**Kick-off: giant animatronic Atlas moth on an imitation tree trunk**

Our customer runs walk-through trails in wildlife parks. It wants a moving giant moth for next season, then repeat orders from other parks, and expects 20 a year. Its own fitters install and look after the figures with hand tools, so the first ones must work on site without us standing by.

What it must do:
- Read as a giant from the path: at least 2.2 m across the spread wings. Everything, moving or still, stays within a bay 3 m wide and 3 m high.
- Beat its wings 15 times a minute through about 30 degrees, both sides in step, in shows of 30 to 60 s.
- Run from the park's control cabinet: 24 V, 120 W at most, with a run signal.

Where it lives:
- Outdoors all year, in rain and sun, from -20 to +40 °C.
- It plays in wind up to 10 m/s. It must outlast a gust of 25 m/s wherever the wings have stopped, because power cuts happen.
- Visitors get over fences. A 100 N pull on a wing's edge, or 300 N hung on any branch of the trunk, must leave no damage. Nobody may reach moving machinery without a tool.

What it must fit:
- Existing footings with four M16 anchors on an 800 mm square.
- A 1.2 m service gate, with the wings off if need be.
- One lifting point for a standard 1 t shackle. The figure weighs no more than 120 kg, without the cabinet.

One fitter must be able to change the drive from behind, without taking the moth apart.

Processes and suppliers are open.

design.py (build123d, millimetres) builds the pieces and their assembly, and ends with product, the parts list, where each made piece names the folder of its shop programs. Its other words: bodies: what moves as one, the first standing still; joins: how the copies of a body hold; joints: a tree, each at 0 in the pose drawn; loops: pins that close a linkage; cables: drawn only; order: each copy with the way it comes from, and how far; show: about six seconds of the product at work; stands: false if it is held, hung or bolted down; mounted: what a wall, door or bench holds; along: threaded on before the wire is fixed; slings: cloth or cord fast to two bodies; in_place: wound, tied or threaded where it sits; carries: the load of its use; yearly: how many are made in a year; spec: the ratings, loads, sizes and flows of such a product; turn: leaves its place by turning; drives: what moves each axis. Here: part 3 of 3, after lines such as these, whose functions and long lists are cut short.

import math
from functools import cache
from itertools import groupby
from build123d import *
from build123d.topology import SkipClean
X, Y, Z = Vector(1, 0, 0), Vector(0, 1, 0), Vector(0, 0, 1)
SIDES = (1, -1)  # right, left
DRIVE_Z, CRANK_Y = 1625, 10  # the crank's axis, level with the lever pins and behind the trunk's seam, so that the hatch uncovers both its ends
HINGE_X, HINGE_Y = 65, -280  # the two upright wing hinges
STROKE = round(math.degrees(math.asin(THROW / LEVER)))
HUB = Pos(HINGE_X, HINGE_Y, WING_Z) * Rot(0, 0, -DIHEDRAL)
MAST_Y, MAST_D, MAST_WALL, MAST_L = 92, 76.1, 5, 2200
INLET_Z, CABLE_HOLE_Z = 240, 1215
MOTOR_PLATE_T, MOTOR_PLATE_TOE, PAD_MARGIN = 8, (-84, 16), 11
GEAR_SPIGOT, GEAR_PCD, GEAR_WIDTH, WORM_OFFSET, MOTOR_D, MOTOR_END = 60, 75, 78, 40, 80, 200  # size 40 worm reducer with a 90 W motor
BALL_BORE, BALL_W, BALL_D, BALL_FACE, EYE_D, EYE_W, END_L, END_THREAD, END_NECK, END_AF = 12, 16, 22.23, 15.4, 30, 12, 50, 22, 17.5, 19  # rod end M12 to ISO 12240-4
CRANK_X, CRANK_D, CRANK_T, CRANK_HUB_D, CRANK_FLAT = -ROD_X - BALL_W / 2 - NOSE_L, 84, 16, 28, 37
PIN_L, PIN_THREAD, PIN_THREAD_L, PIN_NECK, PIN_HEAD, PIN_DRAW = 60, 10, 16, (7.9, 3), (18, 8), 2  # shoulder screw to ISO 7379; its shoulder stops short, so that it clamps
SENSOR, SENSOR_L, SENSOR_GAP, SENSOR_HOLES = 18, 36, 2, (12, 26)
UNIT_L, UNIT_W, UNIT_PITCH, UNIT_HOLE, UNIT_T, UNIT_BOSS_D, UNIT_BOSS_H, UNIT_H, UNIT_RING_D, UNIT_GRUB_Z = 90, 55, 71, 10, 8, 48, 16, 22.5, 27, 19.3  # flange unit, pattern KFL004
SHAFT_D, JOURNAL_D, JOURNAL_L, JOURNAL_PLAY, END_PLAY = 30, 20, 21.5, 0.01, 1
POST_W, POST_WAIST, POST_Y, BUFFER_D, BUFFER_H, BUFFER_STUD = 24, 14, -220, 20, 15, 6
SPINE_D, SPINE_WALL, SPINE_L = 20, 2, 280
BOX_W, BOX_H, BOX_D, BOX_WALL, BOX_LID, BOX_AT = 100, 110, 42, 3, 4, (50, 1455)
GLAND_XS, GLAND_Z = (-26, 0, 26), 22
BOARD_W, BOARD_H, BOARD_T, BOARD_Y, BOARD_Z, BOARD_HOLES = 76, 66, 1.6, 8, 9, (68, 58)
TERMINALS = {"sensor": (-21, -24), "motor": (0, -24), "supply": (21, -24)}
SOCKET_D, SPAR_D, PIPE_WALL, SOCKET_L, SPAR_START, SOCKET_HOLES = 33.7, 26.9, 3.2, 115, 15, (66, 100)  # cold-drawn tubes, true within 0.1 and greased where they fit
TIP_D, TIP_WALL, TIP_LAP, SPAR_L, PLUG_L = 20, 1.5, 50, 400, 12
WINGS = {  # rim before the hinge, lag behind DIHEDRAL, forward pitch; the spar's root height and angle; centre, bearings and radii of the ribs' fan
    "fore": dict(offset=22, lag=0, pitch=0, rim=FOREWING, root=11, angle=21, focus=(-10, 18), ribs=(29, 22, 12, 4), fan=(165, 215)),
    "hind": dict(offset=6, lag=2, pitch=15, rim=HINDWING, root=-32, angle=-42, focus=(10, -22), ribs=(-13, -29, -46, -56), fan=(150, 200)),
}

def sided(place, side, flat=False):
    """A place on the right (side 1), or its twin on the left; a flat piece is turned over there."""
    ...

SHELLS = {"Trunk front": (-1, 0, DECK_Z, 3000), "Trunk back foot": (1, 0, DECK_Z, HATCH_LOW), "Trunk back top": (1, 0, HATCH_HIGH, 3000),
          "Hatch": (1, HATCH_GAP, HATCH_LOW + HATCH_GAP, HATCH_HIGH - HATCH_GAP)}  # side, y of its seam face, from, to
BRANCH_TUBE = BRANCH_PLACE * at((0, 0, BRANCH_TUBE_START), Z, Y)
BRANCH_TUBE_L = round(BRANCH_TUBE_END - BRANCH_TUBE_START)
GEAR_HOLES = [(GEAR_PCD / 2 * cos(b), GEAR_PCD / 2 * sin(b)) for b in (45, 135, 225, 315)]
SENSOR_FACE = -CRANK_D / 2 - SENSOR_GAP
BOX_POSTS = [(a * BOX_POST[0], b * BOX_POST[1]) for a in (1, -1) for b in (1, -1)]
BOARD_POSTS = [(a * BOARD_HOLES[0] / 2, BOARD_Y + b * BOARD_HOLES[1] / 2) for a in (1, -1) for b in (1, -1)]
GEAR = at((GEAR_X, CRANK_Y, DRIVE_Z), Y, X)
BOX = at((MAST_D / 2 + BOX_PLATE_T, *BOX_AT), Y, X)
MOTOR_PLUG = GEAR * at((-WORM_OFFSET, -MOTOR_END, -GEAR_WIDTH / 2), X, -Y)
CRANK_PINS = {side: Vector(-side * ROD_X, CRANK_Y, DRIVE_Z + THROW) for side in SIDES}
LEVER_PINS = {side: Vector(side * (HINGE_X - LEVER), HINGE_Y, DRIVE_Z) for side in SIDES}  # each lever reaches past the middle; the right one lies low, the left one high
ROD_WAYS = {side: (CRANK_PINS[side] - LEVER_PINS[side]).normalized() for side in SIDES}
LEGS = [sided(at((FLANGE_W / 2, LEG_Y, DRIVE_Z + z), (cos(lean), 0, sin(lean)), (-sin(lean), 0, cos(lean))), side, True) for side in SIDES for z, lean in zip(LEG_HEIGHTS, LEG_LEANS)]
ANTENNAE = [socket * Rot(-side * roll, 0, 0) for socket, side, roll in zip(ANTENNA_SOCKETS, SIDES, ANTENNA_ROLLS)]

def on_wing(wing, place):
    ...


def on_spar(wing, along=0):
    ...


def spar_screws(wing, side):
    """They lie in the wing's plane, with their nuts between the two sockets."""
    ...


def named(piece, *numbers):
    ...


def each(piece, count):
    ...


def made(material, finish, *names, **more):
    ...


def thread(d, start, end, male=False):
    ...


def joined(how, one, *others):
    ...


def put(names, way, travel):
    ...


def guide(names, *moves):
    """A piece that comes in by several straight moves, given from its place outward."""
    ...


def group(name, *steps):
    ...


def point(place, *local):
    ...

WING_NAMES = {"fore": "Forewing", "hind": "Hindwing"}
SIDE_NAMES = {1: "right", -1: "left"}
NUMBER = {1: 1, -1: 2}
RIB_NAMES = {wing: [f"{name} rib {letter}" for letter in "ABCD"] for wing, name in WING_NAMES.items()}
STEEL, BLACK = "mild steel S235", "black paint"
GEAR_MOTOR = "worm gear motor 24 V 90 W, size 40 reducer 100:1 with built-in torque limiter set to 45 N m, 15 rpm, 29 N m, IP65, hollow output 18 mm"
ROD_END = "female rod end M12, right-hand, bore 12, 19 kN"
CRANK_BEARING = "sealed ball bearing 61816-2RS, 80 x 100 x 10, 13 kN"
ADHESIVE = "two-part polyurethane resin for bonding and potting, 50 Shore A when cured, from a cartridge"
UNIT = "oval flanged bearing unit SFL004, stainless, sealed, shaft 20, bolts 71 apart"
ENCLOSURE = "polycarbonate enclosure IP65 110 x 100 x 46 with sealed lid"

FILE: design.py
def wing_copies(wing, side):
    """Spar, tip, fan plate, brace, rim, skin and ribs of one wing."""
    name, n = WING_NAMES[wing], NUMBER[side]
    return (f"Spar-{n + 2 * (wing == 'hind')}", *(f"{name} {piece}-{n}" for piece in ("tip spar", "fan plate", "brace", "rim")), f"{SIDE_NAMES[side].title()} {name.lower()} skin-1", [f"{rib}-{n}" for rib in RIB_NAMES[wing]])


def wing_fittings(wing, side):
    """Screws, nuts and tube plug of one wing."""
    n = 2 * (wing == "hind") + NUMBER[side]
    return named("Spar screw", 2 * n - 1, 2 * n), named("Spar nut", 2 * n - 1, 2 * n), named("Tube plug", n)


def wing_body(side):
    n = NUMBER[side]
    hub = [f"{piece}-{n}" for piece in ("Hinge shaft", "Lever", "Lever boss", "Lever pin", "Root plate", "Fore socket", "Hind socket")]
    sheets = [copy for wing in WINGS for *frame, veins in [wing_copies(wing, side)] for copy in sum(wing_fittings(wing, side), frame + veins)]
    return hub + named("Bearing ring", 2 * n - 1, 2 * n) + named("Grub screw", 2 * n - 1, 2 * n) + named("Rod end ball", 2 * n) + sheets


def wing_joins(wing, side):
    spar, tip, fan, brace, rim, skin, veins = wing_copies(wing, side)
    crossed = veins[wing == "hind":]  # the hindwing's first rib ends short of its brace
    return (joined("weld", spar, tip, fan) + joined("weld", rim, tip, fan, *veins) + joined("weld", fan, *veins) + joined("weld", brace, tip, rim, *crossed)
            + joined("glue", skin, rim, *veins) + joined("press", tip, *wing_fittings(wing, side)[2]))


def wing_steps(wing, side):
    """A wing is welded flat on its template, painted, covered, and pushed into its socket."""
    spar, tip, fan, brace, rim, skin, veins = wing_copies(wing, side)
    name, front, out = f"{SIDE_NAMES[side]} {wing}wing", Plane(on_wing(wing, Location())[NUMBER[side] - 1]).z_dir * side, Plane(on_spar(wing)[NUMBER[side] - 1]).x_dir
    (screws, nuts, plug), across = wing_fittings(wing, side), Plane(spar_screws(wing, side)[0]).z_dir
    return [group(name, spar, put(tip, out, TIP_LAP + 10), put(brace, out, 600), put(fan, front, 30), put(rim, front, 30), put(veins, front, 30), put(plug, out, 20), put(skin, front, 40)), put(f"@{name}", out, SOCKET_L + 20),
            *(guide(bolt, across * 48, -front * 60, out * 300) for bolt in screws), *(guide(name, -across * 12, -front * 60, out * 300) for name in nuts)]


def hinge_steps(side):
    """Shaft, lever and sockets are welded; bearings and push rod go on; then all slides into the chassis from the front."""
    n, name = NUMBER[side], f"{SIDE_NAMES[side]} hinge"
    out, way, pair = Plane(sided(HUB, side)).x_dir, ROD_WAYS[side], (2 * n - 1, 2 * n)
    unit = lambda k: [f"Bearing unit-{k}", f"Bearing ring-{k}"]
    end = lambda k: [f"Rod end-{k}", f"Rod end ball-{k}"]
    steps = [group(f"{name} weldment", f"Hinge shaft-{n}", put(f"Lever-{n}", -side * X, 30), put(f"Lever boss-{n}", side * Z, 20), put(f"Root plate-{n}", out, 30), put(f"Fore socket-{n}", out, 30), put(f"Hind socket-{n}", out, 30)),
             group(f"{SIDE_NAMES[side]} push rod", f"Push rod-{n}", put(f"Jam nut-{pair[0]}", way, 30), put(f"Jam nut-{pair[1]}", -way, 30), put(end(pair[0]), way, 25), put(end(pair[1]), -way, 25),
                   *[put("Rod spacer-1", X, 10)] * (side > 0)),
             group(name, f"@{name} weldment", put(unit(pair[0]), Z, 30), put(unit(pair[1]), -Z, 30), put(named("Grub screw", *pair), -Y, 10), put(f"@{SIDE_NAMES[side]} push rod", side * Z, 30), put(f"Lever pin-{n}", side * Z, 45))]
    fit = [guide(f"@{name}", Vector(-5 * side, -150), Vector(-11 * side, -30), -Y * 150)]
    for k, up in zip(pair, (Z, -Z)):
        fit += [guide(f"Unit screw-{2 * k - 1}", -up * 26, -Y * 70), guide(f"Unit screw-{2 * k}", -up * 26, X * side * 70), put(named("Unit nut", 2 * k - 1, 2 * k), up, 15)]
    return steps, fit


def gland_way(k):
    """A cable's last points: up through a gland of the driver box to its terminal."""
    x, y = list(TERMINALS.values())[k]
    return [["frame", point(BOX, GLAND_XS[k], -BOX_H / 2 - 32, GLAND_Z), [0, 0, 1]], ["frame", point(BOX, GLAND_XS[k], -BOX_H / 2 + 9, GLAND_Z), [0, 0, 1]],
            ["frame", point(BOX, x, BOARD_Y + y, BOARD_Z + BOARD_T + 5), [0, 0, 1]]]


FRAME_WELDS = (
    [weld for k in range(1, 5) for weld in joined("weld", f"Base rail-{k}", f"Base rail-{k % 4 + 1}", f"Anchor plate-{(k + 2) % 4 + 1}", f"Anchor plate-{(k + 1) % 4 + 1}")]
    + [weld for k in (1, 2) for weld in joined("weld", f"Cross rail-{k}", "Base rail-1", "Base rail-3", "Mast plate-1")]
    + joined("weld", "Mast plate-1", "Mast-1", *each("Gusset", 4))
    + joined("weld", "Mast-1", *each("Gusset", 4), *each("Bracket arm", 2), "Box plate-1", *each("Hatch bar", 4), *each("Lower former", 3), *each("Upper former", 2), "Lifting lug-1")
    + joined("weld", "Bracket flange-1", *each("Bracket arm", 2)) + joined("weld", "Lifting lug-1", "Branch tube-1"))
BEADS = [*((f"Lower bead-{k}", f"Lower former-{k}", "Trunk back foot-1") for k in (1, 2, 3)), *((f"Upper bead-{k}", f"Upper former-{k}", "Trunk back top-1") for k in (1, 2)),
         *((f"Branch bead-{k}", "Branch tube-1", "Trunk back top-1") for k in (1, 2)), ("Lug bead-1", "Lifting lug-1", "Trunk back top-1")]  # each with the steel and the back shell that it bonds to the front shell
BOOTS = {side: f"{name.title()} root boot-1" for side, name in SIDE_NAMES.items()}
CHASSIS_WELDS = (
    joined("weld", "Chassis back-1", *each("Chassis plate", 2), *each("Chassis cheek", 2))
    + [weld for k in (1, 2) for weld in joined("weld", f"Chassis plate-{k}", *each("Chassis cheek", 2), "Buffer post-1", f"Bar lug-{k}")]
    + joined("weld", "Chassis plate-1", *each("Leaning socket", 2)) + joined("weld", "Chassis plate-2", "Spine-1")
    + joined("weld", "Chassis cheek-1", *named("Leaning socket", 3, 4), "Straight socket-1") + joined("weld", "Chassis cheek-2", *named("Leaning socket", 5, 6), "Straight socket-2"))
HINGE_WELDS = [weld for n in (1, 2) for weld in joined("weld", f"Hinge shaft-{n}", f"Lever-{n}", f"Root plate-{n}") + joined("weld", f"Lever-{n}", f"Lever boss-{n}") + joined("weld", f"Root plate-{n}", f"Fore socket-{n}", f"Hind socket-{n}")]
LEG_SOCKETS = ["Leaning socket-3", "Straight socket-1", "Leaning socket-4", "Leaning socket-5", "Straight socket-2", "Leaning socket-6"]
LIMBS = [("Leg", k, socket, place) for k, (socket, place) in enumerate(zip(LEG_SOCKETS, LEGS), 1)] + [("Antenna", k, f"Leaning socket-{k}", place) for k, place in enumerate(ANTENNAE, 1)]
(RIGHT_HINGE, RIGHT_FIT), (LEFT_HINGE, LEFT_FIT) = (hinge_steps(side) for side in SIDES)
WIND = {"fore": 33, "hind": 39}  # N on each wing's cloth in a wind of 10 m/s, the most in which it runs
GUST = (25 / 10) ** 2  # so many times that in the gust of 25 m/s which it must outlast
SKINS = [(wing_copies(wing, side)[-2], WIND[wing]) for wing in WINGS for side in SIDES]

product = {
    "name": "Animatronic giant Atlas moth on a trunk",
    "yearly": 20,
    "pieces": {
        **made(STEEL, "zinc steel", "Anchor plate", "Base rail", "Cross rail", "Hatch bar", "Mast plate", "Mast", "Gusset", "Bracket arm", "Bracket flange", "Box plate", "Lower former", "Upper former", "Lifting lug", "Branch tube"),
        **made(STEEL, "zinc steel", "Motor plate", "Bearing plate"),
        **made(STEEL, BLACK, "Chassis back", "Chassis plate", "Chassis cheek", "Buffer post", "Spine", "Leaning socket", "Straight socket", "Bar lug", "Front bar", "Thorax plate"),
        **made("structural steel S355", BLACK, "Hinge shaft", "Lever", "Lever boss", "Root plate", "Fore socket", "Hind socket", "Spar"),
        **made("structural steel S355", BLACK, *(f"{name} {piece}" for name in WING_NAMES.values() for piece in ("tip spar", "fan plate", "brace", "rim")), *RIB_NAMES["fore"], *RIB_NAMES["hind"]),
        **made("alloy steel 42CrMo4", "zinc steel", "Crank", "Crank web", "Rod spacer"),  # from bar that comes quenched and tempered
        **made("steel C45", "zinc steel", "Push rod"),
        **made("structural steel S355", "zinc steel", "End washer"),
        **made("stainless steel 304", "stainless steel", "Antenna rod", "Leg rod"),
        **made("fabric", "#83383b fabric", "Right forewing skin", "Left forewing skin"),
        **made("fabric", "#76323a fabric", "Right hindwing skin", "Left hindwing skin"),
        **made("foam", "#665c4a plastic", *SHELLS),  # a rigid polyurethane grade, where the body takes a soft one
        **made("foam", "#8c4030 plastic", "Thorax"),
        **made("foam", "#bd4418 plastic", "Abdomen"),
        **made("foam", "#74300f plastic", "Antenna"),
        **made("foam", "#3b3438 plastic", "Head"),
        **made("foam", "#211b19 plastic", "Belly", "Leg"),
        **made("fabric", "black fabric", "Right root boot", "Left root boot"),
        **made("FR4", "green", "Driver board"),

        "Gear motor": {"bought": GEAR_MOTOR, "material": "aluminium", "finish": "#4d6f96 paint", "grams": 4500,
                       "threads": [*(thread(6, (x, y, 0), (x, y, -15)) for x, y in GEAR_HOLES), thread(16, (-WORM_OFFSET, -MOTOR_END, -GEAR_WIDTH / 2), (-WORM_OFFSET, -MOTOR_END - 10, -GEAR_WIDTH / 2), True)]},
        "Gear motor output": {"bought": GEAR_MOTOR, "material": "steel", "finish": "bright steel", "grams": 750},
        "Crank pin": {"bought": "shoulder screw 12 x 60, M10, ISO 7379, 12.9", "material": "alloy steel 12.9", "finish": "blackened steel", "grams": 76,  # greased, and tightened to 40 N m
                      "threads": [thread(PIN_THREAD, (0, 0, -PIN_NECK[1]), (0, 0, -PIN_THREAD_L), True)]},
        "Crank bearing inner": {"bought": CRANK_BEARING, "material": "bearing steel", "finish": "bright steel", "grams": 75},
        "Crank bearing outer": {"bought": CRANK_BEARING, "material": "bearing steel", "finish": "bright steel", "grams": 80},
        "Key": {"bought": "parallel key DIN6885 A 6 x 6 x 40, steel C45", "material": "steel C45", "finish": "bright steel", "grams": 11},
        "Rod end": {"bought": ROD_END, "material": "zinc steel", "finish": "zinc steel", "grams": 81, "threads": [thread(BALL_BORE, (0, 0, -END_L), (0, 0, END_THREAD - END_L))]},
        "Rod end ball": {"bought": ROD_END, "material": "bearing steel", "finish": "chrome", "grams": 26},
        "Bearing unit": {"bought": UNIT, "material": "stainless steel", "finish": "stainless steel", "grams": 190},
        "Bearing ring": {"bought": UNIT, "material": "stainless steel", "finish": "bright steel", "grams": 50, "threads": [thread(4, (JOURNAL_D / 2, 0, UNIT_GRUB_Z), (UNIT_RING_D / 2, 0, UNIT_GRUB_Z))]},
        "Buffer": {"bought": "rubber buffer 20 x 15, one stud M6 x 6", "material": "rubber EPDM", "finish": "black rubber", "grams": 11, "threads": [thread(6, (0, 0, 0), (0, 0, -BUFFER_STUD), True)]},
        "Tube plug": {"bought": "soft ribbed push-in plug for tube 20 x 1.5, TPE", "material": "TPE", "finish": "black rubber", "grams": 1.3},
        **{name: {"bought": ADHESIVE, "material": "polyurethane rubber", "finish": "grey rubber", "grams": grams} for name, grams in {"Lower bead": 80, "Upper bead": 70, "Branch bead": 40, "Lug bead": 40}.items()},
        "Park sensor": {"bought": "inductive proximity sensor 18 x 18 x 36, 4 mm, NPN, 24 V 10 mA, IP67, with cable", "material": "PBT", "finish": "yellow plastic", "grams": 45},
        "Driver box": {"bought": ENCLOSURE, "material": "PC", "finish": "light grey plastic", "grams": 120,
                       "threads": [*(thread(3, (x, y, BOARD_Z), (x, y, BOARD_Z - 7.5)) for x, y in BOARD_POSTS), *(thread(4, (x, y, BOX_D), (x, y, BOX_D - 11)) for x, y in BOX_POSTS)]},
        "Driver box lid": {"bought": "lid with gasket for the " + ENCLOSURE, "material": "PC", "finish": "light grey plastic", "grams": 50},
        "Gland": {"bought": "GLAND M16"},
        "Gland nut": {"bought": "gland lock nut M16 x 1.5, 19 across", "material": "brass", "finish": "nickel", "grams": 3, "threads": [thread(16, (0, 0, 0), (0, 0, 3))]},
        "Inlet socket": {"bought": "panel socket M12 L-coded, 4 pins, 63 V 16 A, IP67, M16 x 1.5, potted at the back with a moulded lead of 1.5 m", "material": "brass", "finish": "nickel", "grams": 25, "threads": [thread(16, (0, 0, 0), (0, 0, -10), True)]},
        "Motor plug": {"bought": "keyed circular plug M16, 2 pins, 10 A, IP67", "material": "PA6", "finish": "black plastic", "grams": 30, "threads": [thread(16, (0, 0, 0), (0, 0, 10))]},
        "Hatch sleeve": {"bought": "round spacer 16 x 10.5 x 12, zinc steel", "material": "zinc steel", "finish": "zinc steel", "grams": 11},
        "Hatch washer": {"bought": "thick penny washer M6, 25 x 3, zinc steel", "material": "zinc steel", "finish": "zinc steel", "grams": 11},
        # The lever pins are class 12.9, tightened to 60 N m. They, and every screw in a tapped hole of drive and chassis, go in with threadlocker.
        **{name: {"bought": size} for name, size in {
            "Hatch screw": "ISO7380 M6x20", "Gear motor screw": "ISO7380 M6x20", "End screw": "ISO7380 M6x30", "Plate screw": "ISO4762 M8x25", "Lever pin": "ISO4762 M12x40", "Dowel": "ISO2338 8x20",
            "Jam nut": "ISO4035 M12", "Sensor screw": "ISO7045 M3x20", "Box screw": "ISO7045 M5x8", "Board screw": "ISO7045 M3x8", "Lid screw": "ISO7045 M4x12", "Flange screw": "ISO4762 M10x16",
            "Bar screw": "ISO10642 M6x12", "Thorax screw": "ISO7380 M5x8", "Grub screw": "ISO4026 M4x4", "Unit screw": "ISO4017 M8x25", "Unit nut": "ISO7040 M8", "Spar screw": "ISO4762 M8x45",
            "Spar nut": "ISO7040 M8"}.items()},
    },
    "bodies": {
        "frame": ["Mast-1"],
        "crank": ["Gear motor output-1", "Key-1", "Crank-1", "End washer-1", "End screw-1", "Rod spacer-1", "Crank web-1", "Crank bearing inner-1", "Crank pin-1", *named("Rod end ball", 1, 3)],
        **{f"{SIDE_NAMES[side]} wings": wing_body(side) for side in SIDES},
        **{f"{SIDE_NAMES[side]} rod": [f"Push rod-{n}", *named("Rod end", 2 * n - 1, 2 * n), *named("Jam nut", 2 * n - 1, 2 * n)] for side, n in NUMBER.items()},
    },
    # Steel is MIG welded; the trunk is bonded with gap-filling polyurethane, cloth and soft foam with contact adhesive, the limbs' rods with epoxy, the rod spacer with retaining compound.
    "joins": [
        *FRAME_WELDS, *CHASSIS_WELDS, *HINGE_WELDS, *(join for wing in WINGS for side in SIDES for join in wing_joins(wing, side)),
        *joined("glue", "Belly-1", *each("Chassis plate", 2), "Head-1", "Abdomen-1"), *joined("glue", "Abdomen-1", "Spine-1"),
        *joined("glue", "Thorax-1", "Thorax plate-1"), *joined("glue", "Hatch-1", *each("Hatch sleeve", 4)), *joined("press", "Bracket flange-1", *each("Dowel", 2)),
        *joined("press", "Crank web-1", "Crank bearing inner-1"), *joined("glue", "Rod spacer-1", "Rod end ball-1"),
        *(join for limb, k, socket, _ in LIMBS for join in joined("overmould", f"{limb}-{k}", f"{limb} rod-{k}") + joined("glue", f"{limb} rod-{k}", socket)),
        *joined("glue", "Trunk front-1", "Trunk back foot-1", "Trunk back top-1", *each("Cross rail", 2)), *joined("glue", "Trunk back foot-1", *each("Cross rail", 2)),
        *(join for bead, steel, back in BEADS for join in joined("glue", bead, steel, "Trunk front-1", back)),
        *(join for side, n in NUMBER.items() for join in joined("glue", BOOTS[side], "Belly-1", "Front bar-1", f"Fore socket-{n}", f"Hind socket-{n}")),
    ],
    "joints": [
        {"name": "crank", "type": "hinge", "on": "frame", "moves": "crank", "at": [CRANK_X, CRANK_Y, DRIVE_Z], "axis": [1, 0, 0]},
        # The crank sets the wings' range; the buffers stand 6 degrees or more beyond it, and only act if a rod comes off.
        *({"name": f"{SIDE_NAMES[side]} wings", "type": "hinge", "on": "frame", "moves": f"{SIDE_NAMES[side]} wings", "at": [side * HINGE_X, HINGE_Y, DRIVE_Z], "axis": [0, 0, -side], "range": [-STROKE - 2, STROKE]} for side in SIDES),
        *({"name": f"{SIDE_NAMES[side]} rod", "type": "ball", "on": f"{SIDE_NAMES[side]} wings", "moves": f"{SIDE_NAMES[side]} rod", "at": list(LEVER_PINS[side]), "axis": [0, 0, 1],
           "range": {"tilt": sorted((-6 * side, 15 * side)), "lean": [-13, 13], "turn": [-20, 20]}} for side in SIDES),
    ],
    "loops": [{"between": [f"{SIDE_NAMES[side]} rod", "crank"], "type": "ball", "at": list(CRANK_PINS[side]), "axis": [1, 0, 0]} for side in SIDES],
    "drives": [{"joint": "crank", "by": ["Gear motor-1", "Gear motor output-1"], "rated": 29, "peak": 45, "speed": 90, "brake": False}],
    "slings": [[BOOTS[side], "frame", f"{SIDE_NAMES[side]} wings"] for side in SIDES],
    # The control cabinet stands apart and is left out. It holds the 30 mA breaker, the isolator, a 24 V 10 A supply, the show timer with its infrared
    # sensor, the sound player, and the latching stop button, which cuts the 24 V rail and so the motor.
    # Rails: 24 V, 5 A running and 9 A at the stall trip, from the cabinet through Inlet socket-1 and a 10 A fuse on Driver board-1; 5 V, 10 mA, from the board's regulator.
    # Cable 1, 3 x 1.5 mm2 (24 V, 0 V, run signal): the moulded lead of Inlet socket-1, up the inside of the mast and through Gland-4, to terminal J1.
    # Cable 2, 2 x 1.5 mm2: terminal J2 (low-side transistor with soft start, freewheel diode and stall shunt), through a drip loop, to Motor plug-1.
    # Cable 3, 3 x 0.25 mm2 (24 V, signal, 0 V): Park sensor-1 to terminal J3; after a show the motor runs on until the crank is at its dead centre.
    # If no pulse comes for two turns' time, the limiter is slipping, and the board stops the motor until the next show. No cable crosses a joint.
    "cables": [
        {"d": 8, "finish": "black rubber", "through": [
            ["frame", [0, MAST_Y + MAST_D / 2 - 10, INLET_Z], [0, -1, 0]], ["frame", [0, MAST_Y - 4, INLET_Z + 34], [0, 0, 1]], ["frame", [-5, MAST_Y, CABLE_HOLE_Z - 38], [0, 0, 1]],
            ["frame", [MAST_D / 2 - 10, MAST_Y, CABLE_HOLE_Z], [1, 0, 0]], ["frame", [MAST_D / 2 + 26, MAST_Y, CABLE_HOLE_Z], [1, 0, 0]],
            ["frame", [96, MAST_Y - 22, CABLE_HOLE_Z + 45], [0, -0.2, 1]], *gland_way(2)]},
        {"d": 7, "finish": "black rubber", "through": [
            ["frame", point(MOTOR_PLUG, 0, 0, 46), [0, 0, -1]], ["frame", [-50, -10, BOX_AT[1] - 145], [1, 0.45, 0]], ["frame", [25, 28, BOX_AT[1] - 145], [1, 0.55, 0]], *gland_way(1)]},
        {"d": 4.5, "finish": "grey rubber", "through": [
            ["frame", point(GEAR, SENSOR_FACE - SENSOR_L, 0, MOTOR_PLATE_T + SENSOR / 2), [0, -1, 0]], ["frame", [-55, -95, DRIVE_Z - 10], [-1, 0, -1]], ["frame", [-64, -95, DRIVE_Z - 45], [0, 0, -1]],
            ["frame", [-55, -90, BOX_AT[1] - 50], [0.1, 0.1, -1]], ["frame", [35, -5, BOX_AT[1] - 122], [1, 1, 0]], *gland_way(0)]},
    ],
    "order": [
        # The frame is welded from the base up and galvanised; it is wired, the beads are laid, and the shells are closed on them wet.
        {"put": each("Anchor plate", 4)}, *(put(rail, Z, 80) for rail in each("Base rail", 4)), put(each("Cross rail", 2), Z, 80),
        put("Mast plate-1", Z, 40), put("Mast-1", Z, 40), put(each("Gusset", 4), Z, 40), *(put(name, Z, MAST_L) for name in each("Lower former", 3)),
        put(each("Bracket arm", 2), -Y, 40), put("Bracket flange-1", -Y, 40), put("Box plate-1", X, 40), put(named("Hatch bar", 1, 2), X, 40), put(named("Hatch bar", 3, 4), -X, 40),
        *(put(name, Z, 500) for name in each("Upper former", 2)), put("Lifting lug-1", -Y, 40), put("Branch tube-1", -X, 40),
        put(each("Dowel", 2), -Y, 20), put("Inlet socket-1", Y, 20), put("Gland-4", X, 20),
        group("driver box", "Driver box-1", *(put(gland, -Z, 15) for gland in each("Gland", 3)), *(guide(name, Z * 8, X * 40) for name in each("Gland nut", 3)), put("Driver board-1", X, 45), put(each("Board screw", 4), X, 40)),
        put("@driver box", X, 150), put(each("Box screw", 2), X, 15), put("Driver box lid-1", X, 100), put(each("Lid screw", 4), X, 20),
        *({"put": [bead], "in_place": "poured"} for bead, _, _ in BEADS), put("Trunk front-1", -Y, 300), put("Trunk back foot-1", Y, 300), put("Trunk back top-1", Y, 300),
        # The drive is built on the bench and goes in through the hatch, the way it comes out for service.
        group("crank", "Crank-1", put("Key-1", Z, 8)),
        group("drive", ["Gear motor-1", "Gear motor output-1"], put("Motor plate-1", X, 20), put(each("Gear motor screw", 4), X, 25), put("@crank", X, 100), put("End washer-1", -X, 10), put("End screw-1", -X, 35),
              put("Park sensor-1", X, 30), put(each("Sensor screw", 2), X, 25)),
        guide("@drive", -X * 8, Y * 20, -X * 15, Y * 300), put(named("Plate screw", 1, 2, 3, 4), -X, 30), put("Motor plug-1", -Z, 15),
        # The moth's chassis is built on the bench, hung on the dowels, and screwed on from the front. Through the hatch, the web then guides the pin into both rod ends.
        group("chassis weldment", "Chassis back-1", put(each("Chassis plate", 2), -Y, 30), put("Buffer post-1", X, 120), put(each("Bar lug", 2), -Y, 30), put("Chassis cheek-1", X, 30), put("Chassis cheek-2", -X, 30), put("Spine-1", -Z, 30),
              put(each("Leaning socket", 2), Z, 30), put(LEG_SOCKETS[:3], X, 30), put(LEG_SOCKETS[3:], -X, 30)),
        *RIGHT_HINGE, *LEFT_HINGE, group("front bar", "Front bar-1", put(named("Buffer", 3, 4), Y, 15)),
        group("chassis", "@chassis weldment", put(named("Buffer", 1, 2), -Y, 15), *RIGHT_FIT, *LEFT_FIT, put("@front bar", -Y, 40), put(each("Bar screw", 4), -Y, 15), put("Belly-1", Y, 400),
              *({"put": [BOOTS[side]], "along": f"Fore socket-{n}"} for side, n in NUMBER.items())),
        put("@chassis", -Y, 300), put(each("Flange screw", 4), -Y, 240),
        group("outboard bearing", "Crank web-1", put(["Crank bearing inner-1", "Crank bearing outer-1"], X, 15), put("Bearing plate-1", X, 15)),
        guide("@outboard bearing", X * 40, Y * 300), put(named("Plate screw", 5, 6, 7, 8), X, 30), guide("Crank pin-1", X * 90, Y * 250),
        group("hatch", "Hatch-1", put(each("Hatch sleeve", 4), Y, 80)), put("@hatch", Y, 220), put(each("Hatch washer", 4), Y, 80), put(each("Hatch screw", 4), Y, 80),
        # Body, wings and limbs. Hatch and thorax are fixed guards: neither comes off without a key.
        put("Abdomen-1", -Z, SPINE_L + 20), put("Head-1", Z, 50), group("thorax", "Thorax-1", put("Thorax plate-1", Y, 10)), guide("@thorax", (Z - Y) * 15, -Y * 40), put("Thorax screw-1", Z, 70),
        *(step for wing in ("hind", "fore") for side in SIDES for step in wing_steps(wing, side)),
        *(step for limb, k, _, place in LIMBS for step in (group(f"{limb.lower()} {k}", f"{limb} rod-{k}", {"put": [f"{limb}-{k}"], "in_place": "poured"}), put(f"@{limb.lower()} {k}", Plane(place).x_dir, 60))),
    ],
    "show": [{"move": {"crank": 540}, "seconds": 6, "steady": True}],
    "stands": False,
    "mounted": each("Anchor plate", 4),
    "carries": [{"on": [skin], "newtons": newtons, "way": [0, 1, 0]} for skin, newtons in SKINS],
    "spec": {
        "grams": 95000,
        "size": [2460, None, 2670], "volts": 24, "watts": 120,
        "work": [{"drive": "crank", "by": "motor", "out": f"{name} wings", "travel": 30, "newtons": 39000, "rated": 29000} for name in SIDE_NAMES.values()],
        "loads": [*({"on": skin, "newtons": round(GUST * newtons), "way": [0, 1, 0]} for skin, newtons in SKINS), {"on": "Branch tube-1", "newtons": 300, "way": [0, 0, -1], "at": point(BRANCH_TUBE, BRANCH_TUBE_L, 0, 0)}],
    },
}
